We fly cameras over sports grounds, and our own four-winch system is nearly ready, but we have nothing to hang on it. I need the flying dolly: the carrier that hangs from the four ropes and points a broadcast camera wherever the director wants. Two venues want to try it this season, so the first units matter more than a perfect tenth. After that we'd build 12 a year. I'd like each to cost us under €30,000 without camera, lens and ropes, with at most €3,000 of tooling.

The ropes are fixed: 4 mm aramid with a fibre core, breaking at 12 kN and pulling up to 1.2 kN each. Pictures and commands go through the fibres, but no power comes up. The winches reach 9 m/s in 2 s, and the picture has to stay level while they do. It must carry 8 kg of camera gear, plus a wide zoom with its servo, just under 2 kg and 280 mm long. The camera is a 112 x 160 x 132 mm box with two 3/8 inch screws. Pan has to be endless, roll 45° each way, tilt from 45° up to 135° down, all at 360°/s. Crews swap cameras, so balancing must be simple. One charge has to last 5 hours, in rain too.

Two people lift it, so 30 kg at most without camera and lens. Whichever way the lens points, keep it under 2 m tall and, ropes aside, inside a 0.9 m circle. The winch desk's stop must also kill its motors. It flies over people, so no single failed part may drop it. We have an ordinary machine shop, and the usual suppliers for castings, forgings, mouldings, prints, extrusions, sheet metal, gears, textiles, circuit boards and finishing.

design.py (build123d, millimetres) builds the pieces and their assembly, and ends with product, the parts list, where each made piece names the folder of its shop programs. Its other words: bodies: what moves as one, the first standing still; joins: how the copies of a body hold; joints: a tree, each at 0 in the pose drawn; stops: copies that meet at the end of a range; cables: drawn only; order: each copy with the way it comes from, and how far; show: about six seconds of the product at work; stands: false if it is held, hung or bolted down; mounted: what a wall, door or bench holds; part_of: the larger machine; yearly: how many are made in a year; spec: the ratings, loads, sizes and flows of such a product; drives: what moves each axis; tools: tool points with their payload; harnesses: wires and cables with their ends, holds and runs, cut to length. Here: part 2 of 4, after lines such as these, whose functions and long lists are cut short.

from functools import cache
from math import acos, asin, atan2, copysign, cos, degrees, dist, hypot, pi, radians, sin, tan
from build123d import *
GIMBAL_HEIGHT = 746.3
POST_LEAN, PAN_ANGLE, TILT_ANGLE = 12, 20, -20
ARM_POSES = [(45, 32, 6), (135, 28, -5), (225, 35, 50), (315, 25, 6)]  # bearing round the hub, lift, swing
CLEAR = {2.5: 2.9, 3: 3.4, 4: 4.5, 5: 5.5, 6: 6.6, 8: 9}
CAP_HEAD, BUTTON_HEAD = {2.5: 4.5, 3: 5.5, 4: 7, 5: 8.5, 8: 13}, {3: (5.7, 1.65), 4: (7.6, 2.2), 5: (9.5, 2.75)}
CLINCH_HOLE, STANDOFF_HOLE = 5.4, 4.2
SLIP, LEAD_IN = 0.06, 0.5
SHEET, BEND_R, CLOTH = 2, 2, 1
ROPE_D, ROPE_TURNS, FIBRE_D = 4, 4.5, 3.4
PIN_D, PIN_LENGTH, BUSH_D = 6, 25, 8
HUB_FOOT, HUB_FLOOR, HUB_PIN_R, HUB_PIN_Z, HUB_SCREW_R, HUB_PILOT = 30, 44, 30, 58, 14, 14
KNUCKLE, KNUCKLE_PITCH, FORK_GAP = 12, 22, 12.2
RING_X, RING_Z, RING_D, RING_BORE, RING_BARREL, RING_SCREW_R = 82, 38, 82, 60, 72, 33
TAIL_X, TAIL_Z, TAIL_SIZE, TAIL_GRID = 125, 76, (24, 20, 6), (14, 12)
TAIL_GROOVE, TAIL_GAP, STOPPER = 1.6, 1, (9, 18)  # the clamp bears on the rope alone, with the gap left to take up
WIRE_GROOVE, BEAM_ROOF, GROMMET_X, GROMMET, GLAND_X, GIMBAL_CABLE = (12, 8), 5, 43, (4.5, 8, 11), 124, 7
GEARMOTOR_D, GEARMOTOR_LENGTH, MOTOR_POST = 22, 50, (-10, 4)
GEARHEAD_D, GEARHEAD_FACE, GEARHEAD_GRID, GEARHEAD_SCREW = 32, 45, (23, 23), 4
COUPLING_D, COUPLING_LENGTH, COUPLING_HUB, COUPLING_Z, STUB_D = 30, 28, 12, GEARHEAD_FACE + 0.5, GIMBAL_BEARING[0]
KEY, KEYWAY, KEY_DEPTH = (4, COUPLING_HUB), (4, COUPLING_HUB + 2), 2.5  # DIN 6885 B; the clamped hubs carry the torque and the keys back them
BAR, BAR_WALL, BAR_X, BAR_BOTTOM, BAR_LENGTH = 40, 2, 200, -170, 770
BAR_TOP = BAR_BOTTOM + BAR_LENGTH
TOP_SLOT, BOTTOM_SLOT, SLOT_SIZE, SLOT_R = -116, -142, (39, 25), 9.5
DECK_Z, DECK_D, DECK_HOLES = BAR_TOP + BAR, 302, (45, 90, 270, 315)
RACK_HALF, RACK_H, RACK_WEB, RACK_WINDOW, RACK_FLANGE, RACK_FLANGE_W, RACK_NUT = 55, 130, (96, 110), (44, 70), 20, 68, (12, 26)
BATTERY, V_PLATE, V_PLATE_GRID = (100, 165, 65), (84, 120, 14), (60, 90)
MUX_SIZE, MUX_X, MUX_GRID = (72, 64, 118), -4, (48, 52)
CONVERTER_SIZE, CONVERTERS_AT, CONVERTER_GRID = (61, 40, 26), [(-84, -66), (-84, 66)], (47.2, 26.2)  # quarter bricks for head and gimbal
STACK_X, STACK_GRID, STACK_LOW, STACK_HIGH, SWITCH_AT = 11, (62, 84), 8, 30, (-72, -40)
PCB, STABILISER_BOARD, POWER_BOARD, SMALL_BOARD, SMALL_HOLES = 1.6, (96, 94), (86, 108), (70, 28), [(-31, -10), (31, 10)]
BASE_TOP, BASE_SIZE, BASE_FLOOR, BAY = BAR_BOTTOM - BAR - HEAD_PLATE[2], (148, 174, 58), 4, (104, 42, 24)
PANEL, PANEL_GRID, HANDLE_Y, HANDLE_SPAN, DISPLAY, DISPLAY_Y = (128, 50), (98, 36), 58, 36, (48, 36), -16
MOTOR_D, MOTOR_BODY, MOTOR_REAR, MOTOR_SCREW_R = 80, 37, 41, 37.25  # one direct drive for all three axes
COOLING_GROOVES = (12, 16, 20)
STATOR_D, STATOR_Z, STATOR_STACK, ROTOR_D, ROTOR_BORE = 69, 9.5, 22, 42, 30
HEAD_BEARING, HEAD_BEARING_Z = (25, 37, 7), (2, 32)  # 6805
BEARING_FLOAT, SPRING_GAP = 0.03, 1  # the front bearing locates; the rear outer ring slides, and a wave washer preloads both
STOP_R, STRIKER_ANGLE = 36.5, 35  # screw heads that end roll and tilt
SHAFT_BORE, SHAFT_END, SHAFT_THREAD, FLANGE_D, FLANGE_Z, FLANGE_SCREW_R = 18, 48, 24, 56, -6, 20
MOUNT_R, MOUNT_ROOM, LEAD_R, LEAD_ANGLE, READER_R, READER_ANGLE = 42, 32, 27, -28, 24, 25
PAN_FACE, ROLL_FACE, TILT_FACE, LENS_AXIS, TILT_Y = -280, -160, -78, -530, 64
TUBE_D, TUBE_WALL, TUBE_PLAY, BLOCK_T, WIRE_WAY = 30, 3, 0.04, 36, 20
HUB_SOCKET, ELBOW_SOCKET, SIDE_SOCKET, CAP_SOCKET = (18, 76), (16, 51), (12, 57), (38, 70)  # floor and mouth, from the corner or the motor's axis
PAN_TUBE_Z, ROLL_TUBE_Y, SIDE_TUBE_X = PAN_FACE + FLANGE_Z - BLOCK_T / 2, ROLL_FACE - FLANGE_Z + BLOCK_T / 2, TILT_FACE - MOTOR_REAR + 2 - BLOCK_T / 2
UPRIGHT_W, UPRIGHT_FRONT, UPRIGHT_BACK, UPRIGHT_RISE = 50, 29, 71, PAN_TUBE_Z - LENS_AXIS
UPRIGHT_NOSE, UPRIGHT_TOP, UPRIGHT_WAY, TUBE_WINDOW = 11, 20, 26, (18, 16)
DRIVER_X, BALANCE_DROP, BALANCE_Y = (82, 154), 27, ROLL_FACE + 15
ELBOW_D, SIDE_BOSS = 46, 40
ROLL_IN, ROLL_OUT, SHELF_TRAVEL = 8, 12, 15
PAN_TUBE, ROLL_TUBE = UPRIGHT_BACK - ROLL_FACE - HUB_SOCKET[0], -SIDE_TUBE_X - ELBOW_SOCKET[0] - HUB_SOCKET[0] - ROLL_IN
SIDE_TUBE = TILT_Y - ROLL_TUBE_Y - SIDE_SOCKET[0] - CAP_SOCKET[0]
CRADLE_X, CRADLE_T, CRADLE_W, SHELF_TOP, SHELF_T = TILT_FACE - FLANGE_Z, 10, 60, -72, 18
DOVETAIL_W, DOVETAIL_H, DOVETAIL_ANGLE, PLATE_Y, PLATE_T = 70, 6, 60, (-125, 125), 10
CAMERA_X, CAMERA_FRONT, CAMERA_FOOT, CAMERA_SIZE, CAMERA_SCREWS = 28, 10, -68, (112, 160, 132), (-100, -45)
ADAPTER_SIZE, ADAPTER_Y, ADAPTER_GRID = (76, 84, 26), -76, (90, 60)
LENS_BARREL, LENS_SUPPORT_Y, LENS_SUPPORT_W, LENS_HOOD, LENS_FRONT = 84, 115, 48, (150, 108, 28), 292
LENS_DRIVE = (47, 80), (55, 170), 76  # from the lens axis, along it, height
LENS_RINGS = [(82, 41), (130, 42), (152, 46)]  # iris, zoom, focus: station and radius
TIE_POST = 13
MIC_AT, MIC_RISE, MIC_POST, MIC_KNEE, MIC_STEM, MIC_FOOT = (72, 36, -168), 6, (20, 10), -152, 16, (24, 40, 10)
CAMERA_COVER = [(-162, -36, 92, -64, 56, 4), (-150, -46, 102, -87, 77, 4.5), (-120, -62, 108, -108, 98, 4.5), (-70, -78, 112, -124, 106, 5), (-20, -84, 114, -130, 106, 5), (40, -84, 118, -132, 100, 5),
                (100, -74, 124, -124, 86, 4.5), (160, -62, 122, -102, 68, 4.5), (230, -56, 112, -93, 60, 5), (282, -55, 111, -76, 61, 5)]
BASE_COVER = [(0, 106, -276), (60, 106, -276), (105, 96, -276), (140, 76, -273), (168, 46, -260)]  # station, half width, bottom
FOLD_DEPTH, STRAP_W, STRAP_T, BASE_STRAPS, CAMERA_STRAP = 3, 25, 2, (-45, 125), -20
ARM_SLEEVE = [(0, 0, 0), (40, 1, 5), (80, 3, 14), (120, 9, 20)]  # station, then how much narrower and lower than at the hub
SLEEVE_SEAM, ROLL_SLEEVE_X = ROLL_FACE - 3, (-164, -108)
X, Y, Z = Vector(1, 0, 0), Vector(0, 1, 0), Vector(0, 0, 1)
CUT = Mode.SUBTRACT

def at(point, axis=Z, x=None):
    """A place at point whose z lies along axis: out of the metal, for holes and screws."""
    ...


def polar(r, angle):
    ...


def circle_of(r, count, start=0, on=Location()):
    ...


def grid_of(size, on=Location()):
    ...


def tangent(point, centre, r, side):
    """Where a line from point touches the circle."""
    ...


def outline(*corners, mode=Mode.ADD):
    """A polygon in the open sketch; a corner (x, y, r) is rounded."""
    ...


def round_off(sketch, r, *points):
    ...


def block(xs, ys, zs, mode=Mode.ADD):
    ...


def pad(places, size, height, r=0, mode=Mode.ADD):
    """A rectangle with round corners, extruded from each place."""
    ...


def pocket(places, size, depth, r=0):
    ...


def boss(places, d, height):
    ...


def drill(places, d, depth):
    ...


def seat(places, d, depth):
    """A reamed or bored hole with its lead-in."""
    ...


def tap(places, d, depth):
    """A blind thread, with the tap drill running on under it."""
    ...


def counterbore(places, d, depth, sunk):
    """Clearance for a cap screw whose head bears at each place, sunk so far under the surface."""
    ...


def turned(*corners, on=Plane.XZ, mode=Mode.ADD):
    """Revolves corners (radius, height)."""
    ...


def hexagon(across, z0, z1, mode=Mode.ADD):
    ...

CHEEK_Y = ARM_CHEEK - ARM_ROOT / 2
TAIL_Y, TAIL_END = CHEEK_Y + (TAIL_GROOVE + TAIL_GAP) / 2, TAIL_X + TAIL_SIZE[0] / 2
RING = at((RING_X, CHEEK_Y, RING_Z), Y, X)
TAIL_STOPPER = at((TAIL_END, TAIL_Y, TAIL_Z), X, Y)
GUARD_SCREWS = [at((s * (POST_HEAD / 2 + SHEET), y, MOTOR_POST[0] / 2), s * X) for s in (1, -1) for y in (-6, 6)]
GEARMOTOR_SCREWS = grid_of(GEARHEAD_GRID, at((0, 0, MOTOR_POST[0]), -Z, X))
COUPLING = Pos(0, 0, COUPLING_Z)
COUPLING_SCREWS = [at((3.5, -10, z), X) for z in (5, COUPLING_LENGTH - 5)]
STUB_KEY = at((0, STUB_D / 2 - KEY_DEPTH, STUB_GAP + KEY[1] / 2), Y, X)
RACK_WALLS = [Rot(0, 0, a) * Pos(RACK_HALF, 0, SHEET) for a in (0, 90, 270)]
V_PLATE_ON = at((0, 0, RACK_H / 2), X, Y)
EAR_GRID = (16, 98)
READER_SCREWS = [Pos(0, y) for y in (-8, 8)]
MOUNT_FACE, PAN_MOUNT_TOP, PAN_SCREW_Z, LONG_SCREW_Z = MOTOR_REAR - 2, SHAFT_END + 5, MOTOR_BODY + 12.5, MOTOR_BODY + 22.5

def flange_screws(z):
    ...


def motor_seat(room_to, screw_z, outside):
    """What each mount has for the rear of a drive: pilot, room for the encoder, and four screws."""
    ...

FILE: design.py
SLIP_RING_SCREWS = circle_of(12, 3, 0, Pos(0, 0, PAN_MOUNT_TOP))


def make_pan_mount():
    with BuildPart() as mount:
        with BuildSketch(Plane.XY.offset(MOUNT_FACE)) as plan:
            Circle(MOUNT_R)
            RectangleRounded(35, 109, 7)
            round_off(plan, 6, *[(x, y) for x in (-17, 17) for y in (-38, 38)])
        extrude(amount=PAN_MOUNT_TOP - MOUNT_FACE)
        motor_seat(PAN_MOUNT_TOP - 3, PAN_SCREW_Z, PAN_MOUNT_TOP)
        with BuildSketch(Plane.XY.offset(PAN_MOUNT_TOP)) as window:
            Circle(MOUNT_ROOM - 0.5)
            split(bisect_by=Plane.YZ.offset(16))
            fillet([v for v in window.vertices() if abs(v.Y) > 1], 3.5)
        extrude(amount=-3, mode=CUT)
        drill([Pos(0, 0, PAN_MOUNT_TOP)], 16, 3)
        drill(SLIP_RING_SCREWS, 2.5, 3)
        counterbore(grid_of(EAR_GRID, Pos(0, 0, MOUNT_FACE + 7)), 4, 7, 7)
    return mount.part


# ---------------------------------------------------------------- Head arms
HUB_AXIS, HUB_BACK = FLANGE_Z - BLOCK_T / 2, FLANGE_Z - BLOCK_T
HUB_TUBE = at((HUB_SOCKET[0], 0, HUB_AXIS), X, -Y)  # the floor of an arm hub's socket: z along the tube, x to its locking screw
HUB_LOCK, HUB_WIDTH, LOCK_HOLE, LOCK_SCREW, LOCK_GROOVE = 40, 40, 5.2, (5, 8), 1.8
HUB_PINCH = [at((x, 21.5, HUB_BACK + 6), -Z, X) for x in (54, 68)]
HUB_STRIKER, HUB_PLUG = Pos(*polar(STOP_R, STRIKER_ANGLE), FLANGE_Z), at((0, 0, HUB_BACK), -Z)
SLIT, SLIT_R, SLIT_END = 2, 25, (48, 38)  # the slit runs out in an arc about this point
ELBOW_LOCK, SIDE_LOCK, CAP_LOCK = ((mouth - floor) / 2 for floor, mouth in (ELBOW_SOCKET, SIDE_SOCKET, CAP_SOCKET))
SIDE_LOCKS = (CAP_LOCK, SIDE_TUBE - SIDE_LOCK)
UPRIGHT_TUBE = Pos(UPRIGHT_RISE, 0, UPRIGHT_BACK)
PINCH_SCREWS = [at((UPRIGHT_RISE + 12, 19, UPRIGHT_NOSE + z), X) for z in (8, 22)]
UPRIGHT_SCREWS = [Pos(x, s * 21.5) for x in (55, 125, 195) for s in (1, -1)] + [Pos(-MOTOR_SCREW_R, 0)]
UPRIGHT_BOARDS = [Pos(x, 0, UPRIGHT_FRONT + 4) * Rot(0, 0, 180) for x in DRIVER_X]
LID_SCREWS = circle_of(MOTOR_SCREW_R, 4, -90)[:3]
ELBOW_LOCKS = [at((ELBOW_D / 2, 0, ELBOW_SOCKET[0] + ELBOW_LOCK), X), at((SIDE_BOSS / 2, -SIDE_SOCKET[0] - SIDE_LOCK, 0), X)]
ELBOW_PLUG = at((0, 0, -ELBOW_D / 2), -Z)
CAP_TUBE = at((-CAP_SOCKET[0], 0, MOUNT_FACE + BLOCK_T / 2), -X, -Y)


def make_arm_hub():
    """Two M5 screws pinch its slit socket on the tube; the wires are led round the corner through a plugged hole."""
    r, half, (floor, end) = FLANGE_D / 2, HUB_WIDTH / 2, HUB_SOCKET
    with BuildPart() as hub:
        with BuildSketch(Plane.XY.offset(FLANGE_Z)) as plan:
            Circle(r)
            outline((0, -half), (end, -half, 3), (end, r, 3), (0, r))
            round_off(plan, 20, (half, -half))
        extrude(amount=-BLOCK_T)
        seat([Pos(0, 0, FLANGE_Z)], HEAD_BEARING[0], 2.5)
        seat([HUB_PLUG], WIRE_WAY, BLOCK_T)
        mouth = HUB_TUBE * Pos(0, 0, end - floor)
        seat([mouth], TUBE_D + TUBE_PLAY, end - floor)
        drill([mouth], SHAFT_BORE, end)
        counterbore(flange_screws(HUB_BACK + 6), 4, BLOCK_T, 6)
        drill([HUB_TUBE * at((half, 0, HUB_LOCK), X)], LOCK_SCREW[0], half)
        with BuildSketch(Plane.XY.offset(HUB_AXIS)):
            SlotCenterPoint((end, SLIT_END[1]), SLIT_END, 2 * SLIT_R)
        extrude(amount=SLIT / 2, both=True, mode=CUT)
        drill(HUB_PINCH, 5, BLOCK_T)
        counterbore(HUB_PINCH, 5, BLOCK_T / 2 - 6, 6)
        tap([HUB_STRIKER], 5, 9.5)
    return hub.part


def tube_locks(along):
    return [at((TUBE_D / 2, 0, z), X, Z) for z in along]


def arm_tube(length, locks):
    with BuildPart() as tube:
        boss([Pos()], TUBE_D, length)
        drill([Pos(0, 0, length)], TUBE_D - 2 * TUBE_WALL, length)
        drill(tube_locks(locks), LOCK_HOLE, TUBE_D / 2)
    return tube.part


def make_pan_tube():
    with BuildPart() as tube:
        add(arm_tube(PAN_TUBE, [HUB_LOCK]))
        pocket([at((0, TUBE_D / 2, PAN_TUBE - UPRIGHT_WAY + TUBE_WINDOW[0] / 2), Y, Z)], TUBE_WINDOW, TUBE_D / 2, 5)  # lets the wires into the upright behind its clamp
    return tube.part


def make_roll_tube():
    with BuildPart() as tube:
        add(arm_tube(ROLL_TUBE, [ROLL_TUBE - ELBOW_LOCK]))
        travel = ROLL_IN + ROLL_OUT
        pocket(tube_locks([HUB_LOCK - travel / 2]), (travel + LOCK_HOLE, LOCK_HOLE), LOCK_GROOVE, 2.5)  # the hub's locking screw keys it and ends its travel
    return tube.part


def make_side_tube():
    return arm_tube(SIDE_TUBE, SIDE_LOCKS)


def make_tube_cap():
    r, spigot = (TUBE_D - 0.4) / 2, (TUBE_D - 2 * TUBE_WALL - 0.1) / 2
    with BuildPart() as cap:
        turned((0, -6), (spigot - LEAD_IN, -6), (spigot, LEAD_IN - 6), (spigot, 0), (r, 0), (r, 4, 3), (0, 4))
    return cap.part


def keyhole(sketch, length, corner):
    """Outline of the upright: round at the motor, a bar along x."""
    Circle(MOUNT_R)
    outline((0, -UPRIGHT_W / 2), (length, -UPRIGHT_W / 2, corner), (length, UPRIGHT_W / 2, corner), (0, UPRIGHT_W / 2))
    round_off(sketch, 30, (34, UPRIGHT_W / 2), (34, -UPRIGHT_W / 2))


def make_upright():
    back = Pos(0, 0, UPRIGHT_BACK)
    with BuildPart() as arm:
        with BuildSketch(Plane.XY.offset(UPRIGHT_FRONT)) as plan:
            keyhole(plan, UPRIGHT_RISE + UPRIGHT_TOP, 6)
        extrude(amount=UPRIGHT_BACK - UPRIGHT_FRONT)
        pad([Pos(UPRIGHT_RISE, 0, UPRIGHT_NOSE)], (2 * UPRIGHT_TOP, UPRIGHT_W), UPRIGHT_FRONT - UPRIGHT_NOSE, 6)
        block((-MOUNT_R, MOUNT_R), (-MOUNT_R, MOUNT_R), (UPRIGHT_FRONT, MOUNT_FACE), CUT)
        motor_seat(UPRIGHT_BACK, LONG_SCREW_Z, UPRIGHT_BACK)
        pocket([back * Pos(sum(DRIVER_X) / 2, 0)], (146, 36), UPRIGHT_BACK - UPRIGHT_FRONT - 4, 6.5)  # holds the roll and tilt drivers
        pocket([back * Pos(MOUNT_R, 0)], (50, 36), UPRIGHT_WAY)
        pocket([back * Pos(UPRIGHT_RISE - 25, 0)], (50, TUBE_WINDOW[1]), UPRIGHT_WAY)
        seat([at((UPRIGHT_RISE, 0, UPRIGHT_NOSE), -Z)], TUBE_D + TUBE_PLAY, UPRIGHT_BACK)
        block((UPRIGHT_RISE - 1.5, UPRIGHT_RISE + 1.5), (0, UPRIGHT_W), (UPRIGHT_NOSE, UPRIGHT_BACK), CUT)
        tap(PINCH_SCREWS, 5, 27)
        counterbore(PINCH_SCREWS, 5, 12, 8)
        tap([back * s for s in UPRIGHT_SCREWS], 3, 7)
        drill([b * Pos(*h) for b in UPRIGHT_BOARDS for h in SMALL_HOLES], 3, 4)
        tap([at((UPRIGHT_RISE - BALANCE_DROP, 0, UPRIGHT_FRONT), -Z)], 6, 10)
    return arm.part


def make_upright_cover():
    with BuildPart() as cover:
        with BuildSketch() as plan:
            keyhole(plan, UPRIGHT_RISE - 6, 2)
        extrude(amount=SHEET)
        drill([Pos(UPRIGHT_RISE, 0, SHEET)], TUBE_D + 1, SHEET)
        drill([Pos(0, 0, SHEET) * s for s in UPRIGHT_SCREWS], CLEAR[3], SHEET)
    return cover.part


def make_balance_collar():
    with BuildPart() as collar:
        with BuildSketch() as plan:
            Circle(TUBE_D / 2 + 2.5)
            SlotCenterPoint((-BALANCE_DROP / 2, 0), (-BALANCE_DROP, 0), 14)
            round_off(plan, 6, (-16, 7), (-16, -7))
        extrude(amount=10)
        seat([Pos(0, 0, 10)], TUBE_D + 0.1, 10)
        drill([Pos(-BALANCE_DROP, 0, 10)], CLEAR[6], 10)
    return collar.part


def make_elbow():
    """z along the roll tube, from the side tube's axis; x up."""
    r = ELBOW_D / 2
    with BuildPart() as elbow:
        with BuildSketch():
            Circle(r)
            outline((-r, 0), (-r, -r), (r, -r), (r, 0))
        extrude(amount=r, both=True)
        for axis, outside, wire_way, (floor, mouth) in ((Z, ELBOW_D, WIRE_WAY, ELBOW_SOCKET), (-Y, SIDE_BOSS, SHAFT_BORE, SIDE_SOCKET)):
            boss([at(axis * r, axis)], outside, mouth - r)
            seat([at(axis * mouth, axis)], TUBE_D + 0.1, mouth - floor)
            drill([at(axis * mouth, axis)], wire_way, mouth)
        seat([ELBOW_PLUG], WIRE_WAY, r)  # for threading the wires
        drill(ELBOW_LOCKS, LOCK_SCREW[0], 10)
    return elbow.part


def make_tilt_cap():
    half, end, outside = HUB_WIDTH / 2, -CAP_SOCKET[1], MOUNT_FACE + BLOCK_T
    with BuildPart() as cap:
        with BuildSketch(Plane.XY.offset(MOUNT_FACE)) as plan:
            Circle(MOUNT_R)
            outline((0, -half), (end, -half, 3), (end, half, 3), (0, half))
            round_off(plan, 15, (-37, half), (-37, -half))
        extrude(amount=BLOCK_T)
        motor_seat(outside, LONG_SCREW_Z, outside)
        depth = CAP_TUBE.position.X - end
        seat([CAP_TUBE * Pos(0, 0, depth)], TUBE_D + 0.1, depth)
        drill([CAP_TUBE], SHAFT_BORE, 12)
        drill([CAP_TUBE * at((half, 0, CAP_LOCK), X)], LOCK_SCREW[0], half)
        tap([Pos(0, 0, outside) * s for s in LID_SCREWS], 3, 8)
    return cap.part


def make_tilt_lid():
    with BuildPart() as lid:
        turned((0, -1.5), (MOUNT_ROOM - 0.6, -1.5), (MOUNT_ROOM - 0.1, -1), (MOUNT_ROOM - 0.1, 0), (MOUNT_R, 0), (MOUNT_R, 3, 1.5), (MOUNT_ROOM, 3), (MOUNT_ROOM - 6, 5), (0, 5))
        drill([Pos(0, 0, 3) * s for s in LID_SCREWS], CLEAR[3], 3)
    return lid.part


# ---------------------------------------------------------------- Cradle, from where the tilt and roll axes meet
SHELF_BOTTOM, PLATE_BOTTOM = SHELF_TOP - SHELF_T, SHELF_TOP - DOVETAIL_H
JAW_X = CAMERA_X + DOVETAIL_W / 2
DOVETAIL_RUN = DOVETAIL_H / tan(radians(DOVETAIL_ANGLE))
SHELF_SCREWS = [at((CRADLE_X + 5, y, SHELF_TOP - SHELF_T / 2), -X, Z) for y in (-20, 0, 20)]
CRADLE_SCREWS = circle_of(FLANGE_SCREW_R, 4, 45, at((CRADLE_X + 5, 0, 0), X, Y))
JAW_SCREWS = [at((JAW_X + 8, y, SHELF_BOTTOM + 6), X) for y in (-18, 18)]
CRADLE_STRIKER = at((CRADLE_X, 0, -STOP_R), -X)
SHELF_EYE, CAMERA_EYE = at((-44, -20, SHELF_BOTTOM), -Z, X), at((CAMERA_X - CAMERA_SIZE[0] / 2, -110, -50), -X, Y)  # for the camera's safety wire
GYRO = at((CRADLE_X + CRADLE_T, 0, -42), X, Y)
GYRO_SCREWS = [Pos(x, 0) for x in (-19, 19)]
MIC_SCREWS = [at((MIC_POST[0], MIC_POST[1] + y, SHELF_BOTTOM), -Z) for y in (-14, 14)]
SUPPORT_SCREWS = [at((CAMERA_X + x, LENS_SUPPORT_Y, PLATE_BOTTOM + 5), -Z) for x in (-15, 15)]
LENS_DRIVE_SCREWS = [at((CAMERA_X + LENS_SUPPORT_W / 2 + 3, LENS_SUPPORT_Y, z), X) for z in (-52, -44)]
CATCH_SCREWS = [at((CAMERA_X, y, PLATE_BOTTOM), -Z) for y in (-72, 40)]  # the front one ends the slide 6.5 mm back, so the camera clears both arms at every shelf height


def make_cradle_side():
    half = CRADLE_W / 2
    with BuildPart() as side:
        with BuildSketch(Plane.YZ.offset(CRADLE_X)):
            Circle(half)
            outline((-half, 0), (-half, SHELF_BOTTOM - SHELF_TRAVEL, 3), (half, SHELF_BOTTOM - SHELF_TRAVEL, 3), (half, 0))
        extrude(amount=CRADLE_T)
        seat([at((CRADLE_X, 0, 0), -X)], HEAD_BEARING[0], 2.5)
        seat([at((CRADLE_X + CRADLE_T, 0, 0), X)], SHAFT_BORE, CRADLE_T)
        counterbore(CRADLE_SCREWS, 4, 5, 5)
        for width, depth in ((CLEAR[5], 5), (9.5, -5)):
            pocket(SHELF_SCREWS, (2 * SHELF_TRAVEL + width, width), depth, width / 2 - 0.1)
        drill([CRADLE_STRIKER], 5, CRADLE_T)
        drill([GYRO * s for s in GYRO_SCREWS], 3, CRADLE_T)
    return side.part


def make_cradle_shelf():
    x0, flank, x1 = CRADLE_X + CRADLE_T, CAMERA_X - DOVETAIL_W / 2, JAW_X - 1
    with BuildPart() as shelf:
        with BuildSketch(Plane.XZ):
            outline((x0, SHELF_BOTTOM), (x1, SHELF_BOTTOM), (x1, PLATE_BOTTOM), (flank, PLATE_BOTTOM), (flank + DOVETAIL_RUN, SHELF_TOP), (flank + DOVETAIL_RUN, SHELF_TOP + 1), (x0, SHELF_TOP + 1))
        extrude(amount=CRADLE_W / 2, both=True)
        tap([s * Pos(0, 0, -5) for s in SHELF_SCREWS], 5, 13)
        tap([s * Pos(0, 0, -9) for s in JAW_SCREWS], 5, 13)
        tap(MIC_SCREWS, 3, 7)
        tap([SHELF_EYE], 5, 12)
    return shelf.part


def make_dovetail_jaw():
    """Its heel rests on the shelf's end, so the screws tip its flank onto the camera plate."""
    with BuildPart() as jaw:
        with BuildSketch(Plane.XZ):
            outline((JAW_X - 1, SHELF_BOTTOM), (JAW_X + 8, SHELF_BOTTOM), (JAW_X + 8, SHELF_TOP + 1), (JAW_X - DOVETAIL_RUN, SHELF_TOP + 1), (JAW_X - DOVETAIL_RUN, SHELF_TOP), (JAW_X, PLATE_BOTTOM),
                    (JAW_X, SHELF_BOTTOM + 2), (JAW_X - 1, SHELF_BOTTOM + 2))
        extrude(amount=CRADLE_W / 2, both=True)
        drill(JAW_SCREWS, CLEAR[5], 8)
    return jaw.part


def make_camera_plate():
    half, run = DOVETAIL_W / 2, PLATE_T / tan(radians(DOVETAIL_ANGLE))
    land = 1 / tan(radians(DOVETAIL_ANGLE))
    flank = [(half - land, PLATE_BOTTOM), (half - land, PLATE_BOTTOM + 1), (half - run, CAMERA_FOOT)]
    with BuildPart() as plate:
        with BuildSketch(Plane.XZ.offset(-PLATE_Y[1])):
            outline(*[(CAMERA_X + x, z) for x, z in flank], *[(CAMERA_X - x, z) for x, z in flank[::-1]])
        extrude(amount=PLATE_Y[1] - PLATE_Y[0])
        under = [at((CAMERA_X, y, PLATE_BOTTOM), -Z, X) for y in CAMERA_SCREWS]
        drill(under, 10, PLATE_T)  # for 3/8-16 UNC camera screws, ISO 1222
        drill(under, 18, 5)
        counterbore(SUPPORT_SCREWS, 4, 5, 5)
        drill(CATCH_SCREWS, 4, PLATE_T)
    return plate.part


def make_lens_support():
    half = LENS_SUPPORT_W / 2
    with BuildPart() as support:
        with BuildSketch(Plane.XZ.offset(-LENS_SUPPORT_Y)):
            outline((CAMERA_X - half, CAMERA_FOOT), (CAMERA_X + half, CAMERA_FOOT), (CAMERA_X + half, -37), (CAMERA_X - half, -37))
            with Locations((CAMERA_X, 0)):
                Circle(LENS_BARREL / 2, mode=CUT)
        extrude(amount=6, both=True)
        tap([s * Pos(0, 0, -5) for s in SUPPORT_SCREWS], 4, 9)
        tap([s * Pos(0, 0, -3) for s in LENS_DRIVE_SCREWS], 3, 7)
    return support.part


MIC = Pos(*MIC_AT) * Rot(MIC_RISE, 0, 0) * at((0, 0, 0), Y, X)
MIC_LOCK = MIC * at((16, 0, 0), X)


def make_microphone_mount():
    x, y = MIC_POST
    knee = Vector(x, y, MIC_KNEE)
    reach = Vector(MIC_AT) - knee
    with BuildPart() as mount:
        pad([at((x, y, SHELF_BOTTOM), -Z, X)], MIC_FOOT, MIC_FOOT[2], 4)
        boss([Pos(knee)], MIC_STEM, SHELF_BOTTOM - knee.Z - 1)
        with Locations(knee):
            Sphere(MIC_STEM / 2 + 1.5)
        boss([at(knee, reach)], MIC_STEM, reach.length)
        boss([MIC * Pos(0, 0, -16)], 28, 28)
        boss([MIC_LOCK * Pos(0, 0, -6)], 10, 6)
        drill([MIC * Pos(0, 0, 30)], 20.2, 60)
        drill([MIC_LOCK], 4, 14)
        drill([s * Pos(0, 0, MIC_FOOT[2]) for s in MIC_SCREWS], CLEAR[3], MIC_FOOT[2])
    return mount.part


# ---------------------------------------------------------------- Rain covers
# Each *_pad(cloth) is the room inside a cover (cloth = 0, its cuffs run on) or its outside (cloth = CLOTH).
def between(rows, station):
    """The row at a station, on a smooth curve through the rows."""
    k = min(max(sum(r[0] <= station for r in rows) - 1, 0), len(rows) - 2)
    before, a, b, after = rows[max(k - 1, 0)], rows[k], rows[k + 1], rows[min(k + 2, len(rows) - 1)]
    step = b[0] - a[0]
    t = (station - a[0]) / step
    return [(1 + 2 * t) * (1 - t) ** 2 * q + t * t * (3 - 2 * t) * r + step * t * (1 - t) * ((1 - t) * (r - p) / (b[0] - before[0]) - t * (s - q) / (after[0] - a[0]))
            for p, q, r, s in zip(before[1:], a[1:], b[1:], after[1:])]


def camera_skin(y, turn):
    """A point on the inside of the camera's cover, with the slanting folds that the strap pulls into it."""
    left, right, bottom, top, n = between(CAMERA_COVER, y)
    c, s = cos(turn), sin(turn)
    reach = (abs(c) ** n + abs(s) ** n) ** (-1 / n)
    along = (y - CAMERA_COVER[0][0]) / (CAMERA_COVER[-1][0] - CAMERA_COVER[0][0])
    fold = FOLD_DEPTH * sin(pi * along) * (0.6 + sin(y / 17 + 5 * s + c))
    return Vector((left + right) / 2 + c * reach * ((right - left) / 2 + fold), y, (bottom + top) / 2 + s * reach * ((top - bottom) / 2 + fold * (1 + s) / 2))


def base_skin(x, turn):
    """A point on the inside of the head base's cover: a full belly under a roof that rises to the crossbar."""
    half, bottom = between([(-r[0], *r[1:]) for r in BASE_COVER[:0:-1]] + BASE_COVER, x)
    c, s, eaves = cos(turn), sin(turn), BASE_TOP - 12
    n = 5.5 if s < 0 else 2 + 1.6 * (x / BASE_COVER[-1][0]) ** 4
    reach = (abs(c) ** n + abs(s) ** n) ** (-1 / n)
    fold = FOLD_DEPTH / 2 * (1 + cos(x / 11))
    return Vector(x, c * reach * (half + fold), eaves + s * reach * (eaves - bottom if s < 0 else BAR_BOTTOM + 4 - eaves))


def draped(skin, first, last, count, along, cloth):
    """A loft through count sections of a skin, grown by cloth."""
    sections = []
    for k in range(count):
        station, points = first + (last - first) * k / (count - 1), []
        for turn in (2 * pi * (j + 0.5) / 40 for j in range(40)):
            point = skin(station, turn)
            normal = (skin(station + 0.1, turn) - point).cross(skin(station, turn + 0.001) - point).normalized()
            across = normal - along * normal.dot(along)
            outward = copysign(1, across.dot(point - skin(station, turn + pi)))
            points.append(point + across * (outward * cloth / across.length ** 2))
        sections.append(Face(Wire([Edge.make_spline(points, periodic=True, parameters=list(range(41)))])))
    loft(sections)


@cache
def camera_pad(cloth):
    past = 0 if cloth else 6
    with BuildPart() as body:
        draped(camera_skin, CAMERA_COVER[0][0] - cloth, CAMERA_COVER[-1][0] + cloth, 34, Y, cloth)
        pad([at((CAMERA_X, LENS_FRONT + past, 0), Y, X)], (LENS_HOOD[0] + 2 * cloth, LENS_HOOD[1] + 2 * cloth), -30, LENS_HOOD[2] + cloth)
        boss([at((TILT_FACE - 20 - past, 0, 0), X)], MOTOR_D + 4 + 2 * cloth, 40)
        pad([Pos(MIC_POST[0], MIC_POST[1] - 6, MIC_KNEE + 11 - past)], (MIC_STEM + 1 + 2 * cloth, 34 + 2 * cloth), 30, 6 + cloth)
    return body.part


@cache
def base_pad(cloth):
    past, end = 0 if cloth else 6, BASE_COVER[-1][0]
    with BuildPart() as body:
        draped(base_skin, -end - cloth, end + cloth, 29, X, cloth)
        pad([at((-end - 8 - past, 0, BAR_BOTTOM - BAR / 2), X, Y)], (BAR + 1.4 + 2 * cloth,) * 2, 2 * (end + 8 + past), 2 + cloth)
        boss([Pos(0, 0, PAN_FACE - past)], MOTOR_D + 1 + 2 * cloth, 20)
    return body.part


def sleeve_mouth(cloth):
    """Section where the two sleeves of the pan arm are sewn together."""
    top, half = PAN_FACE + FLANGE_Z + cloth, 22 + cloth
    outline((-half, top, 3 + cloth), (half, top, 3 + cloth), (half, -352 - cloth, 12 + cloth), (-half, -352 - cloth, 12 + cloth))


def arm_sleeve_pad(cloth):
    past, top, r, bottom = 0 if cloth else 6, PAN_FACE + FLANGE_Z + cloth, FLANGE_D / 2 + 6 + cloth, PAN_FACE + FLANGE_Z - BLOCK_T - 3 - cloth
    with BuildPart() as body:
        for y, narrower, lower in ARM_SLEEVE:
            with BuildSketch(Plane.XZ.offset(y)):
                half = r - narrower
                outline((-half, top, 3 + cloth), (half, top, 3 + cloth), (half, bottom - lower, 12 + cloth), (-half, bottom - lower, 12 + cloth))
        with BuildSketch(Plane.XZ.offset(-SLEEVE_SEAM)) as mouth:
            sleeve_mouth(cloth)
        loft(ruled=True)
        if past:
            extrude(mouth.sketch, past)
        with BuildSketch(Plane.XZ):
            outline((0, top), (r, top, 3 + cloth), (r, bottom, 12 + cloth), (0, bottom))
        revolve(axis=Axis.Z, revolution_arc=180)
        boss([Pos(0, 0, top - 5)], FLANGE_D + 1 + 2 * cloth, 8 + past)
    return body.part


def upright_sleeve_pad(cloth):
    past, half, top = 0 if cloth else 6, UPRIGHT_W / 2 + 3 + cloth, PAN_TUBE_Z + 22 + cloth
    with BuildPart() as body:
        with BuildSketch(Plane.XZ.offset(6 - SLEEVE_SEAM - cloth)) as plan:
            with Locations((0, LENS_AXIS)):
                Circle(MOUNT_R + 3 + cloth)
            outline((-half, LENS_AXIS), (half, LENS_AXIS), (half, top, 10 + cloth), (-half, top, 10 + cloth))
            round_off(plan, 60 - cloth, (half, LENS_AXIS + 35), (-half, LENS_AXIS + 35))
        extrude(amount=UPRIGHT_BACK - 4 + 2 * cloth)
        fillet(body.faces().sort_by(Axis.Y)[0].edges(), 8 + cloth)
        with BuildSketch(Plane.XZ.offset(-SLEEVE_SEAM - past)):
            sleeve_mouth(cloth)
            with Locations((0, LENS_AXIS)):
                Circle(MOTOR_D / 2 + cloth)
        extrude(amount=20)
    return body.part


def roll_sleeve_pad(cloth):
    past, (outer, inner), waist, r = 0 if cloth else 6, ROLL_SLEEVE_X, ELBOW_D / 2 + 3 + cloth, MOUNT_R + 3 + cloth
    with BuildPart() as body:
        with BuildSketch(Plane.YZ.offset(outer - cloth)):
            outline((ROLL_TUBE_Y, waist), (-30, waist, 90 - cloth), tangent((-30, waist), (TILT_Y, 0), r, -1), tangent((-30, -waist), (TILT_Y, 0), r, 1), (-30, -waist, 90 - cloth), (ROLL_TUBE_Y, -waist))
            for y, radius in ((ROLL_TUBE_Y, waist), (TILT_Y, r)):
                with Locations((y, 0)):
                    Circle(radius)
        extrude(amount=inner - outer + 2 * cloth)
        fillet(body.faces().sort_by(Axis.X)[0].edges(), 12 + cloth)
        for y, d in ((ROLL_TUBE_Y, ELBOW_D), (TILT_Y, MOTOR_D)):
            boss([at((inner - 1, y, 0), X, Y)], d + 2 * cloth, 6 + past)
    return body.part


@cache
def cloth_shell(form):
    return form(CLOTH) - form(0)


def cloth_half(form, seam, keep):
    with BuildPart() as half:
        add(cloth_shell(form))
        split(bisect_by=seam, keep=keep)
    return half.part


CAMERA_SEAM = Plane.YZ.offset(MIC_POST[0])


def make_camera_cover_left():
    return cloth_half(camera_pad, CAMERA_SEAM, Keep.BOTTOM)


def make_camera_cover_right():
    return cloth_half(camera_pad, CAMERA_SEAM, Keep.TOP)


def make_base_cover_half():
    return cloth_half(base_pad, Plane.XZ, Keep.TOP)


def make_arm_sleeve_left():
    with BuildPart() as half:
        mirror(make_arm_sleeve_right(), Plane.YZ)
    return half.part


def make_arm_sleeve_right():
    return cloth_half(arm_sleeve_pad, Plane.YZ, Keep.TOP)


def make_upright_sleeve_left():
    return cloth_half(upright_sleeve_pad, Plane.YZ, Keep.BOTTOM)


def make_upright_sleeve_right():
    return cloth_half(upright_sleeve_pad, Plane.YZ, Keep.TOP)


def make_roll_sleeve_top():
    return cloth_half(roll_sleeve_pad, Plane.XY, Keep.TOP)


def make_roll_sleeve_bottom():
    return cloth_half(roll_sleeve_pad, Plane.XY, Keep.BOTTOM)


def strap_pad(skin, station, along, cloth, past=0):
    with BuildPart() as body:
        draped(skin, station - STRAP_W / 2 - past, station + STRAP_W / 2 + past, 5, along, cloth)
    return body.part


def strap(skin, station, along, down_to):
    """A hook-and-loop strap that closes a cover over its top."""
    with BuildPart() as band:
        add(strap_pad(skin, station, along, CLOTH + STRAP_T))
        add(strap_pad(skin, station, along, CLOTH, 6), mode=CUT)
        split(bisect_by=Plane.XY.offset(down_to))
    return band.part


STRAPS = {"camera": (camera_skin, CAMERA_STRAP, Y, 50), "long": (base_skin, BASE_STRAPS[0], X, BASE_TOP - 8), "short": (base_skin, BASE_STRAPS[1], X, BASE_TOP - 8)}


def buckle_on(name, turn, lift):
    """A place on a strap, so many degrees round its cover."""
    skin, station, along, _ = STRAPS[name]
    a, b, c, d = (skin(station + s * STRAP_W / 2, radians(turn + t)) for s, t in ((-1, 0), (1, 0), (0, -1), (0, 1)))
    point, normal = skin(station, radians(turn)), (b - a).cross(d - c).normalized()
    normal *= copysign(1, normal.dot(point - skin(station, radians(turn + 180))))
    return at(point + normal * (CLOTH + STRAP_T + lift), normal, b - a)


def make_camera_strap():
    return strap(*STRAPS["camera"])


def make_long_strap():
    return strap(*STRAPS["long"])


def make_short_strap():
    return strap(*STRAPS["short"])

# ---------------------------------------------------------------- Bought parts
SCREW_STANDARD = {"Cap": "ISO4762", "Button": "ISO7380", "Countersunk": "ISO10642", "Set": "ISO4026"}


def make_screw(kind, d, length):
    r, tip = d / 2, 0.12 * d
    with BuildPart() as screw:
        if kind == "Cap":
            rim, top = CAP_HEAD[d] / 2, d
            head = [(r, 0), (rim, 0), (rim, 0.9 * d), (rim - 0.1 * d, top)]
        elif kind == "Button":
            rim, top = BUTTON_HEAD[d][0] / 2, BUTTON_HEAD[d][1]
            head = [(r, 0), (rim, 0), (rim, 0.15 * top), (0.8 * rim, 0.62 * top), (0.45 * rim, top)]
        else:
            top, head = 0, [(r, -0.62 * d), (1.12 * d, 0)] if kind == "Countersunk" else [(r, 0)]
        turned((0, -length), (r - tip, -length), (r, tip - length), *head, (0, top))
        hexagon({"Cap": 0.8, "Set": 0.5}.get(kind, 0.62) * d, top - 0.4 * d, top, CUT)
    return screw.part


def make_ring(bore, outside, high, z=0):
    with BuildPart() as ring:
        turned((bore / 2, z), (outside / 2, z), (outside / 2, z + high), (bore / 2, z + high))
    return ring.part


def make_inner_ring(size):
    return make_ring(size[0], size[0] + 3.8, size[2])


def make_outer_ring(size):
    return make_ring(size[0] + 3.9, size[1], size[2])


def make_nut(d, across, high, collar=0):
    with BuildPart() as nut:
        hexagon(across, 0, high)
        boss([Pos()], across - 0.6, high + collar)
        drill([Pos(0, 0, high + collar)], d, high + collar)
    return nut.part


def make_clinch_nut():
    with BuildPart() as nut:
        turned((2, -0.9), (CLINCH_HOLE / 2, -0.9), (CLINCH_HOLE / 2, 0), (3.95, 0), (3.95, 2), (2, 2))
    return nut.part


def make_hinge_pin():
    r = (PIN_D - 0.04) / 2
    with BuildPart() as pin:
        turned((0, -PIN_LENGTH - 9.5), (2, -PIN_LENGTH - 9.5), (2.5, -PIN_LENGTH - 9), (2.5, -PIN_LENGTH), (r, -PIN_LENGTH), (r, 0), (5, 0), (5, 4), (4.5, 4.5), (0, 4.5))
        hexagon(3, 2, 4.5, CUT)
    return pin.part


def make_rope():
    laid, squeezed, jaw = ROPE_D - 0.1, TAIL_GROOVE + TAIL_GAP, TAIL_END - TAIL_SIZE[0] - 1
    with BuildPart() as turns:
        with BuildSketch(Plane(RING * Plane.XZ.location)):
            with Locations(*[((RING_BARREL + ROPE_D) / 2, (k + 0.5) * laid + 0.1) for k in range(int(ROPE_TURNS) + 1)]):
                RegularPolygon(ROPE_D / 2, 8, major_radius=False, rotation=22.5)
        revolve(axis=Axis(RING))
        boss([at((RING_X, CHEEK_Y + ROPE_D / 2, TAIL_Z), X)], laid - 0.1, jaw - RING_X)
        pad([at((jaw, TAIL_Y, TAIL_Z), X, Y)], (squeezed, laid), TAIL_END + 1 - jaw, 0.5)
        boss([TAIL_STOPPER * Pos(0, 0, 1)], laid, STOPPER[1])
    return turns.part


def make_tail_stopper():
    r, bore, length = STOPPER[0] / 2, ROPE_D / 2, STOPPER[1]
    with BuildPart() as sleeve:
        turned((bore + 0.3, 0), (r, 0, 0.5), (r, length / 2), (bore + 1, length), (bore, length), (bore, 2))
    return sleeve.part


def make_twin_sleeve(d, length, wall):
    """Round two ropes of diameter d that lie side by side along x."""
    with BuildPart() as sleeve:
        with BuildSketch():
            SlotCenterToCenter(d, d + 2 * wall)
            SlotCenterToCenter(d, d, mode=CUT)
        extrude(amount=length / 2, both=True)
    return sleeve.part


def make_wave_washer():
    """Stands 0.1 into both faces that it presses."""
    outside, thick, high = HEAD_BEARING[1] - 0.5, 0.3, SPRING_GAP + 0.2
    wave = [(x, (high - thick) / 2 * (1 + cos(pi * x / 8.5)) - 0.1) for x in range(-20, 21)]
    with BuildPart() as washer:
        with BuildSketch(Plane.XZ):
            with BuildLine():
                under, over = Spline(*wave), Spline(*[(x, z + thick) for x, z in wave])
                for end in (0, 1):
                    Line(under @ end, over @ end)
            make_face()
        extrude(amount=outside, both=True)
        turned((outside / 2 - 2.5, -1), (outside / 2, -1), (outside / 2, 2), (outside / 2 - 2.5, 2), mode=Mode.INTERSECT)
    return washer.part


def make_snap_ring():
    with BuildPart() as ring:
        add(make_ring(MOTOR_D - 3, 86.6, 1.7, COOLING_GROOVES[-1] + 0.25))
        block((0, MOTOR_D), (-1.5, 1.5), (0, MOTOR_BODY), CUT)
    return ring.part


def make_grommet():
    bore, hole, lip = (d / 2 for d in GROMMET)
    with BuildPart() as grommet:
        turned((bore, 1.5), (lip, 1.5, 1), (lip, 0), (hole, 0), (hole, -BEAM_ROOF), (hole + 0.6, -BEAM_ROOF), (hole - 0.5, -BEAM_ROOF - 1.5), (bore, -BEAM_ROOF - 1.5))
    return grommet.part


def make_access_plug():
    r = WIRE_WAY / 2 + 0.15
    with BuildPart() as plug:
        turned((0, 0), (r - 2, 0), (r - 2, -5), (r - 0.6, -5), (r, -4), (r, 0), (r + 2, 0), (r + 2, 1.5, 1), (0, 1.5))
    return plug.part


EYE_CENTRE = Pos(0, 0, 9)


def make_eye_screw():
    with BuildPart() as screw:
        turned((0, -10), (2, -10), (2.5, -9.5), (2.5, 0), (5, 0), (5, 2), (3, 4), (0, 4))
        with Locations(EYE_CENTRE * Rot(90, 0, 0)):
            Torus(6, 1.8)
    return screw.part


def make_buckle():
    with BuildPart() as buckle:
        pad([Pos()], (STRAP_W + 6, 44), 8, 4)
        fillet(buckle.faces().sort_by(Axis.Z)[-1].edges(), 2)
        pocket([Pos(0, s * 16, 8) for s in (1, -1)], (STRAP_W, 3), 8, 1)
        pocket([Pos(s * (STRAP_W / 2 + 3), 0, 8) for s in (1, -1)], (7, 14), 8, 3)
    return buckle.part


def make_cord_lock():
    with BuildPart() as lock:
        turned((1.4, 0), (5, 0, 2), (5, 16, 3), (1.4, 16))
        boss([at((4, 0, 8), X)], 6, 4)
    return lock.part


def make_gearmotor():
    r, drum, bore, flange = (GEARMOTOR_D - SLIP) / 2, GEARHEAD_D / 2, (STUB_D + SLIP) / 2, MOTOR_POST[1]
    with BuildPart() as case:
        turned((0, -GEARMOTOR_LENGTH), (r - 1, -GEARMOTOR_LENGTH), (r, 1 - GEARMOTOR_LENGTH), (r, flange), (drum - 2, flange), (drum - 2, flange + 7), (drum, flange + 8), (drum, GEARHEAD_FACE, 1),
               (bore, GEARHEAD_FACE), (bore, GEARHEAD_FACE - 10), (0, GEARHEAD_FACE - 10))
        pad([Pos(0, 0, flange)], (GEARHEAD_D, GEARHEAD_D), 6, 3)
        drill(grid_of(GEARHEAD_GRID, Pos(0, 0, flange + 6)), GEARHEAD_SCREW, 6)
        block((-r, r), (-r, -5), (-GEARMOTOR_LENGTH, 12 - GEARMOTOR_LENGTH), CUT)
    return case.part


def make_gearmotor_shaft():
    r, end = STUB_D / 2, COUPLING_Z + COUPLING_HUB
    with BuildPart() as shaft:
        turned((0, GEARHEAD_FACE - 9.9), (r, GEARHEAD_FACE - 9.9), (r, end), (0, end))
        pad([at((0, r - KEY_DEPTH, end - KEY[1] / 2), Y, X)], KEY, KEY[0])
    return shaft.part


def make_key():
    with BuildPart() as key:
        pad([Pos()], KEY, KEY[0])
    return key.part


def make_coupling():
    r, bore, hub, end = COUPLING_D / 2, STUB_D / 2, COUPLING_HUB, COUPLING_LENGTH
    half = [(bore - 1, hub), (bore, hub), (bore, 0), (r, 0, 0.5), (r, hub - 1), (r - 0.5, hub - 1)]
    with BuildPart() as coupling:
        turned(*half, *[(c[0], end - c[1], *c[2:]) for c in half[::-1]])
        for span in ((0, hub), (end - hub, end)):
            block((-KEY[0] / 2, KEY[0] / 2), (0, bore + 1.8), span, CUT)
            block((-0.5, 0.5), (-r, 0), span, CUT)
        drill(COUPLING_SCREWS, 4, 2 * r)
        counterbore(COUPLING_SCREWS, 4, 3.5, r)
    return coupling.part


def make_gland():
    with BuildPart() as gland:
        turned((0, -8), (6, -8), (6, 5.5), (8.35, 5.5), (8.35, 16), (6, 22), (0, 22))
        hexagon(15, 0, 3.5)
        drill([Pos(0, 0, 22)], GIMBAL_CABLE, 30)
    return gland.part


def make_socket(d, inside, nose=2):
    with BuildPart() as socket:
        turned((0, -inside), (d / 2, -inside), (d / 2, 0), (d / 2 + 1.3, 0), (d / 2 + 1.3, 1.5), (d / 2, 1.5), (d / 2, nose), (d / 2 - 1.2, nose), (d / 2 - 1.2, nose - 2), (0, nose - 2))
    return socket.part


def make_stop_button():
    with BuildPart() as button:
        turned((0, -14), (6, -14), (6, 0), (7.3, 0), (7.3, 1.5), (5.5, 1.5), (5.5, 5, 1.5), (0, 5))
    return button.part


def make_thumb_screw():
    with BuildPart() as screw:
        turned((0, -10), (1.5, -10), (2, -9.5), (2, 0), (8, 0), (8, 3.5, 1), (0, 3.5))
    return screw.part


def make_bowl_screw():
    with BuildPart() as screw:
        add(make_screw("Button", 4, 8))
        turned((2, 0), (6, 0), (6, 0.4), (2, 1.6))
    return screw.part


def v_wedge(grow, top, mode):
    for z0, z1, half in ((-2, 0, 8), (-5 - grow, -2, 12)):
        with BuildSketch(Plane.XY.offset(z0), mode=Mode.PRIVATE) as wedge:
            outline((5 - half - grow, 0), (half - 5 + grow, 0), (half + 3 + grow, 32), (half + 3 + grow, top), (-half - 3 - grow, top), (-half - 3 - grow, 32))
        extrude(wedge.sketch, z1 - z0, mode=mode)


def make_battery_plate():
    with BuildPart() as plate:
        pad([Pos()], V_PLATE, -V_PLATE[2], 6)
        v_wedge(0.1, V_PLATE[1], CUT)  # V-lock mount
        with BuildSketch(Plane.YZ):
            outline((36.05, -5.1), (36.05, -4.4), (42, -5.1))  # the latch
        extrude(amount=4, both=True)
        drill(grid_of(V_PLATE_GRID, at((0, 0, -V_PLATE[2]), -Z, X)), 3, 8)
        boss([at((V_PLATE[0] / 2, 30, -7), X)], 8, 5)
    return plate.part


def make_battery():
    wide, high, thick = BATTERY
    face = Pos(0, 28, thick)
    with BuildPart() as pack:
        pad([face], BATTERY, -thick)
        chamfer(pack.faces().sort_by(Axis.Z)[-1].edges(), 9)
        fillet(pack.edges().filter_by(Axis.Z), 4)
        pocket([face * Pos(0, -22)], (58, 68), 0.8, 3)
        with BuildSketch(Plane(face)):
            outline((-14, 16), (14, 16), (29, high / 2), (-29, high / 2))
            outline((-10, 30, 2), (10, 30, 2), (10, high / 2), (-10, high / 2), mode=CUT)
        extrude(amount=-2, mode=CUT)
        drill([face * Pos(0, 50)], 4, 1)
        pocket([face * Pos(x, 8 - high / 2) for x in (-27, -9, 9, 27)], (11, 22), 4)
        v_wedge(0, 36, Mode.ADD)
    return pack.part


MUX_PORTS = {"fibre 1": (-8, 92), "fibre 2": (8, 92), "video": (-20, 66), "data": (0, 62), "power": (22, 104), "link": (22, 84)}
MUX_FACE = at((-MUX_SIZE[0] / 2, 0, 0), -X, -Y)


def make_multiplexer():
    with BuildPart() as unit:
        pad([Pos()], MUX_SIZE, MUX_SIZE[2], 3)
        pocket([MUX_FACE * Pos(*p) for p in MUX_PORTS.values()], (11, 11), 2, 2)
        drill(grid_of(MUX_GRID, at((0, 0, 0), -Z, X)), 4, 8)
    return unit.part


def make_converter():
    with BuildPart() as unit:
        pad([Pos()], CONVERTER_SIZE, CONVERTER_SIZE[2] - 10, 3)
        pad([Pos(x, 0) for x in (-20, 20)], (10, 16), CONVERTER_SIZE[2], 2)
        drill(grid_of(CONVERTER_GRID, at((0, 0, 0), -Z, X)), 3, 8)
    return unit.part


def make_edge_guard():
    with BuildPart() as guard:
        pad([Pos()], SLOT_SIZE, 2 * BAR_WALL, SLOT_R)
        pocket([Pos(0, 0, 2 * BAR_WALL)], [v - 3 for v in SLOT_SIZE], 2 * BAR_WALL, SLOT_R - 1.5)
    return guard.part


def make_main_switch():
    with BuildPart() as switch:
        pad([Pos()], (21, 15), 2)
        pad([Pos()], (16, 10), 5)
        pad([Pos()], (19, 12.7), -11)
        pad([Pos(0, 0, -SHEET - 0.05)], (20.2, 5), -2)
        pad([Pos(x, 0) for x in (-3.5, 3.5)], (0.8, 4.8), -17)
    return switch.part


def make_pillar():
    with BuildPart() as pillar:
        hexagon(5.5, 0, STACK_HIGH)
        boss([Pos(0, 0, -6)], 3, 6)
        drill([Pos(0, 0, STACK_HIGH)], 3, 8)
    return pillar.part


def make_handle():
    half = HANDLE_SPAN / 2
    with BuildPart() as handle:
        with BuildLine(Plane.YZ):
            FilletPolyline((-half, 0), (-half, 20), (half, 20), (half, 0), radius=7)
        with BuildSketch(Plane((0, -half, 0))):
            Circle(3)
        sweep()
        drill([at((0, y, 0), -Z) for y in (-half, half)], 3, 8)
    return handle.part


def make_display():
    with BuildPart() as display:
        pad([Pos()], (DISPLAY[0] + 3.8, DISPLAY[1] + 3.8), -2, 3.5)
        pad([Pos()], (DISPLAY[0] - 4, DISPLAY[1] - 4), 1.8, 2)
        pad([Pos(0, 7)], (12, 6), -4)
    return display.part


def make_bay_contact():
    with BuildPart() as contact:
        pad([Pos()], (38, 14), 2, 3)
        pad([Pos()], (22, 12), 14, 2)
        drill([Pos(x, 0, 14) for x in (-4, 4)], 4.5, 10)
        drill([Pos(x, 0, 2) for x in (-15, 15)], CLEAR[3], 2)
    return contact.part


def make_stator():
    r, bore, top = (STATOR_D - SLIP) / 2, ROTOR_D / 2 + 0.4, STATOR_Z + STATOR_STACK
    with BuildPart() as stator:
        turned((bore + 1, 5, 2), (r - 2.5, 5, 2), (r - 2.5, STATOR_Z), (r, STATOR_Z), (r, top), (r - 2.5, top), (r - 2.5, top + 3, 2), (bore + 1, top + 3, 2), (bore + 1, top), (bore, top), (bore, STATOR_Z), (bore + 1, STATOR_Z))
        boss([Pos(*polar(LEAD_R, LEAD_ANGLE), top)], 7, MOTOR_REAR + 1 - top)  # carries three solder pins
    return stator.part


def make_encoder_head():
    with BuildPart() as head:
        pad([Pos()], (8, 22), 2, 2)
        pad([Pos()], (11, 10.5), 7)
        drill([Pos(0, 0, 2) * s for s in READER_SCREWS], CLEAR[2.5], 2)
    return head.part


def make_slip_ring():
    with BuildPart() as capsule:
        turned((0, -24), (5.05, -24), (5.05, -34), (7.95, -34), (7.95, 0), (15, 0), (15, 2), (8, 2), (8, 9, 1), (0, 9))
        drill([s * Pos(0, 0, 2 - PAN_MOUNT_TOP) for s in SLIP_RING_SCREWS], CLEAR[2.5], 2)
    return capsule.part


def make_slip_ring_rotor():
    with BuildPart() as rotor:
        turned((0, -42), (4.5, -42), (5, -41.5), (5, -24.1), (0, -24.1))
    return rotor.part


def make_rod(d, length, align):
    with BuildPart() as rod:
        Cylinder(d / 2, length, align=align)
        chamfer(rod.edges().filter_by(GeomType.CIRCLE), d / 10)
    return rod.part


def make_tie_post():
    with BuildPart() as post:
        pad([Pos()], (12, 12), 2, 2)
        pad([Pos()], (10, 5), TIE_POST)
        block((-2.5, 2.5), (-3, 3), (TIE_POST - 4.5, TIE_POST - 2), CUT)
    return post.part


def make_gyro():
    with BuildPart() as unit:
        pad([Pos()], (46, 24), 2, 3)
        pad([Pos()], (30, 24), 14, 2)
        drill([Pos(0, 0, 2) * s for s in GYRO_SCREWS], CLEAR[3], 2)
    return unit.part


CAMERA_TOP, CAMERA_THREAD = CAMERA_FOOT + CAMERA_SIZE[2], 9.52
ADAPTER = Pos(CAMERA_X, ADAPTER_Y, CAMERA_TOP)
LENS = at((CAMERA_X, CAMERA_FRONT, 0), Y, X)
CAMERA_HOLES = [at((CAMERA_X, y, CAMERA_FOOT), -Z) for y in CAMERA_SCREWS]


def make_camera():
    wide, long, high = CAMERA_SIZE
    with BuildPart() as camera:
        pad([Pos(CAMERA_X, CAMERA_FRONT - long / 2, CAMERA_FOOT)], CAMERA_SIZE, high)
        fillet(camera.edges(), 6)
        pocket([at((CAMERA_X + s * wide / 2, -105, z), s * X, Y) for s in (1, -1) for z in range(-30, 40, 12)], (50, 5), 2)
        drill([LENS], 42, 5)  # B4 lens mount
        drill(CAMERA_HOLES, CAMERA_THREAD, 9)
        drill([CAMERA_EYE], 5, 12)
        drill(grid_of(ADAPTER_GRID, ADAPTER), 4, 8)
    return camera.part


def make_camera_adapter():
    with BuildPart() as unit:
        pad([Pos()], (ADAPTER_GRID[0] + 10, ADAPTER_GRID[1] + 14), 2, 4)
        pad([Pos()], ADAPTER_SIZE, ADAPTER_SIZE[2], 5)
        drill(grid_of(ADAPTER_GRID, Pos(0, 0, 2)), CLEAR[4], 2)
    return unit.part


def make_camera_screw():
    r = CAMERA_THREAD / 2
    with BuildPart() as screw:
        turned((0, -12), (r - 1, -12), (r, -11), (r, 0), (8, 0), (8, 4, 1), (0, 4))
        hexagon(5, 1, 4, CUT)
    return screw.part


def make_lens():
    r, front = LENS_BARREL / 2, LENS_FRONT - CAMERA_FRONT
    with BuildPart() as lens:
        turned((0, -4), (21, -4), (21, 0), (33, 0), (33, 12), (29, 12), (29, 40), (r - 3, 44), (r - 3, 62), (r - 1, 62), (r - 1, 88), (r, 88), (r, 135), (r + 4, 138), (r + 4, 190), (r + 2, 190), (r + 2, 205), (52, 225), (52, front - 34), (0, front - 34))
        pad([Pos(0, 0, front)], LENS_HOOD, -36, LENS_HOOD[2])
        pocket([Pos(0, 0, front)], (LENS_HOOD[0] - 6, LENS_HOOD[1] - 6), 32, LENS_HOOD[2] - 3)
        with BuildSketch(Plane.XZ.shift_origin((0, 0, front - 32))):  # front element
            with BuildLine():
                Polyline((0, 12), (0, 0), (46, 0), (46, 2))
                TangentArc((0, 12), (46, 2), tangent=(1, 0))
            make_face()
        revolve(axis=Axis.Z)
    return lens.part


def make_lens_drive():
    (x0, x1), (y0, y1), high = LENS_DRIVE
    foot = CAMERA_X + LENS_SUPPORT_W / 2
    with BuildPart() as unit:
        pad([at((CAMERA_X + (x0 + x1) / 2, y0, 0), Y, X)], (x1 - x0, high), y1 - y0, 12)
        with BuildSketch(Plane.XZ.offset(-LENS_SUPPORT_Y)):
            outline((foot, -57), (foot + 3, -57), (foot + 3, -40), (CAMERA_X + x1 - 14, -40), (CAMERA_X + x1 - 14, -36), (foot, -36))
        extrude(amount=6, both=True)
        boss([at((CAMERA_X + ring + 10, y, 0), Y) for y, ring in LENS_RINGS], 20, 6)
        drill(LENS_DRIVE_SCREWS, CLEAR[3], 3)
    return unit.part


def make_microphone():
    with BuildPart() as mic:
        turned((0, -55), (5, -55), (10, -42), (10, 14), (22, 14, 10), (22, 120, 20), (0, 120))
    return mic.part


# ---------------------------------------------------------------- Where every copy sits, and the order of assembly
FRAME = Pos(0, 0, GIMBAL_HEIGHT)
HUB = FRAME * Rot(0, POST_LEAN, 0)
KNUCKLES = [HUB * Rot(0, 0, bearing) * Pos(HUB_PIN_R, 0, HUB_PIN_Z) * Rot(0, -lift, 0) for bearing, lift, _ in ARM_POSES]
ARMS = [k * Pos(KNUCKLE_PITCH, 0) * Rot(0, 0, pose[2]) for k, pose in zip(KNUCKLES, ARM_POSES)]
SIDES = [FRAME * Rot(0, 0, a) for a in (0, 180)]
SIDE_BARS = [s * Pos(BAR_X, 0, BAR_BOTTOM) for s in SIDES]
LOWER_BAR, UPPER_BAR = FRAME * Pos(0, 0, BAR_BOTTOM - BAR / 2), FRAME * Pos(0, 0, BAR_TOP + BAR / 2) * Rot(180, 0, 0)
DECK, BASE = FRAME * Pos(0, 0, DECK_Z), FRAME * Pos(0, 0, BASE_TOP)
RACK_TOP, MUX = DECK * Pos(0, 0, SHEET + RACK_H), DECK * Pos(MUX_X, 0, SHEET)
CONVERTERS = [DECK * Pos(*p, SHEET) for p in CONVERTERS_AT]
STABILISER = RACK_TOP * Pos(STACK_X, 0, STACK_LOW)
POWER = STABILISER * Pos(0, 0, PCB + STACK_HIGH)
V_PLATES = [DECK * w * V_PLATE_ON * Pos(0, 0, V_PLATE[2]) for w in RACK_WALLS]
PAN = FRAME * Rot(0, 0, PAN_ANGLE)
ROLL = PAN * Pos(0, 0, LENS_AXIS)
TILT = ROLL * Pos(0, TILT_Y) * Rot(TILT_ANGLE, 0, 0)
PAN_MOTOR, PAN_OUTPUT = FRAME * Pos(0, 0, PAN_FACE), PAN * at((0, 0, PAN_FACE), Z, -Y)
ROLL_MOTOR, ROLL_OUTPUT = (ROLL * at((0, ROLL_FACE, 0), -Y, x) for x in (Z, -X))
TILT_MOTOR, TILT_OUTPUT = ROLL * at((TILT_FACE, TILT_Y, 0), -X, Y), TILT * at((TILT_FACE, 0, 0), -X, Y)
FLIP = Rot(180, 0, 0)
DECK_TIE = DECK * Pos(-124, -26, SHEET) * Rot(0, 0, 90)
SUPPLY_TIES = [DECK * at((-V_PLATE[0] / 2, s * (RACK_HALF + V_PLATE[2] / 2), 113), -X, -Z) for s in (-1, 1)]
DRAW_CORD = PAN * at((0, SLEEVE_SEAM - 10, LENS_AXIS - MOUNT_R - 3 - CLOTH), -Z, X)
TIE_POSTS = {"top": ROLL_MOTOR * Pos(197, 0, UPRIGHT_BACK - UPRIGHT_WAY), "roll": ROLL_MOTOR * Pos(38.5, 0, UPRIGHT_BACK - UPRIGHT_WAY), "tilt": TILT_MOTOR * Pos(-25, 0, MOTOR_REAR), "cradle": TILT * at((CRADLE_X + CRADLE_T, 0, 22), X, Z)}

# Screws and shaft nuts go in with medium thread locker, except those of the settings and the dome.
# The dowel (m6) and the bearings' inner rings (k5) are tight by their tolerances and drawn at nominal size
PLACES, BODIES, JOINS, ORDER, GROUPS = {}, {"hub": []}, [], [], []


def spot(frame, *point):
    return [round(v, 3) for v in (frame * Pos(*point)).position]


def way(frame, direction=Z):
    return [round(v, 6) for v in (frame * Pos(direction)).position - frame.position]


def copy(piece, body, place, *joins):
    """Adds a copy to a body; joins are (other copy, kind)."""
    PLACES.setdefault(piece, []).append(place)
    name = f"{piece}-{len(PLACES[piece])}"
    BODIES.setdefault(body, []).append(name)
    JOINS.extend([name, *j] for j in joins)
    return name


def step(names, direction=None, travel=60, **more):
    move = {"from": direction, "travel": travel} if direction else {}
    (GROUPS[-1]["steps"] if GROUPS else ORDER).append({"put": names, **move, **more})


def put(piece, body, place, comes=None, travel=60, *joins):
    """A copy and its step; it comes from that direction of its own."""
    name = copy(piece, body, place, *joins)
    step([name], None if comes is None else way(place, comes), travel)
    return name


def begin(group):
    GROUPS.append({"group": group, "steps": []})


def fit(frame, comes, travel=60):
    """Ends the group that was built aside, and fits it."""
    group = GROUPS.pop()
    (GROUPS[-1]["steps"] if GROUPS else ORDER).append(group)
    step(["@" + group["group"]], way(frame, comes), travel)


def screws(kind, d, length, body, frame, places, lift=0):
    return [put(f"{kind} screw M{d}x{length}", body, frame * p * Pos(0, 0, lift), Z, length + 25) for p in places]


def clinch_nuts(sheet, frame, places):
    for p in places:
        put("Clinch nut", "frame", frame * p, Z, 8, (sheet, "press"))


def hinge_pin(body, place):
    put("Hinge pin", body, place * Pos(0, 0, PIN_LENGTH / 2), Z, 40)
    put("Lock nut", body, place * FLIP * Pos(0, 0, PIN_LENGTH / 2), Z, 12)


def bearing_post(piece, body, shaft, place, name):
    begin(name)
    post = put(piece, "cross", place)
    step([copy("Gimbal bearing outer", "cross", place, (post, "press")), copy("Gimbal bearing inner", body, place, (shaft, "press"))], way(place, -Z), 15)


def gimbal_drive(body, stub, place, turning, name):
    begin(name)
    put("Motor post", "cross", place)
    shaft = copy("Gearmotor shaft", body, turning)
    step([copy("Gearmotor", "cross", place), shaft], way(place), 60)
    screws("Cap", GEARHEAD_SCREW, 20, "cross", place, GEARMOTOR_SCREWS)
    put("Motor guard", "cross", place, -Z, 75)
    screws("Button", 3, 6, "cross", place, GUARD_SCREWS)
    put("Coupling", body, turning * COUPLING, Z, 20, (shaft, "clamp"), (stub, "clamp"))
    screws("Cap", 4, 12, body, turning * COUPLING, COUPLING_SCREWS)
    put("Key", body, turning * STUB_KEY, -Y, 15)
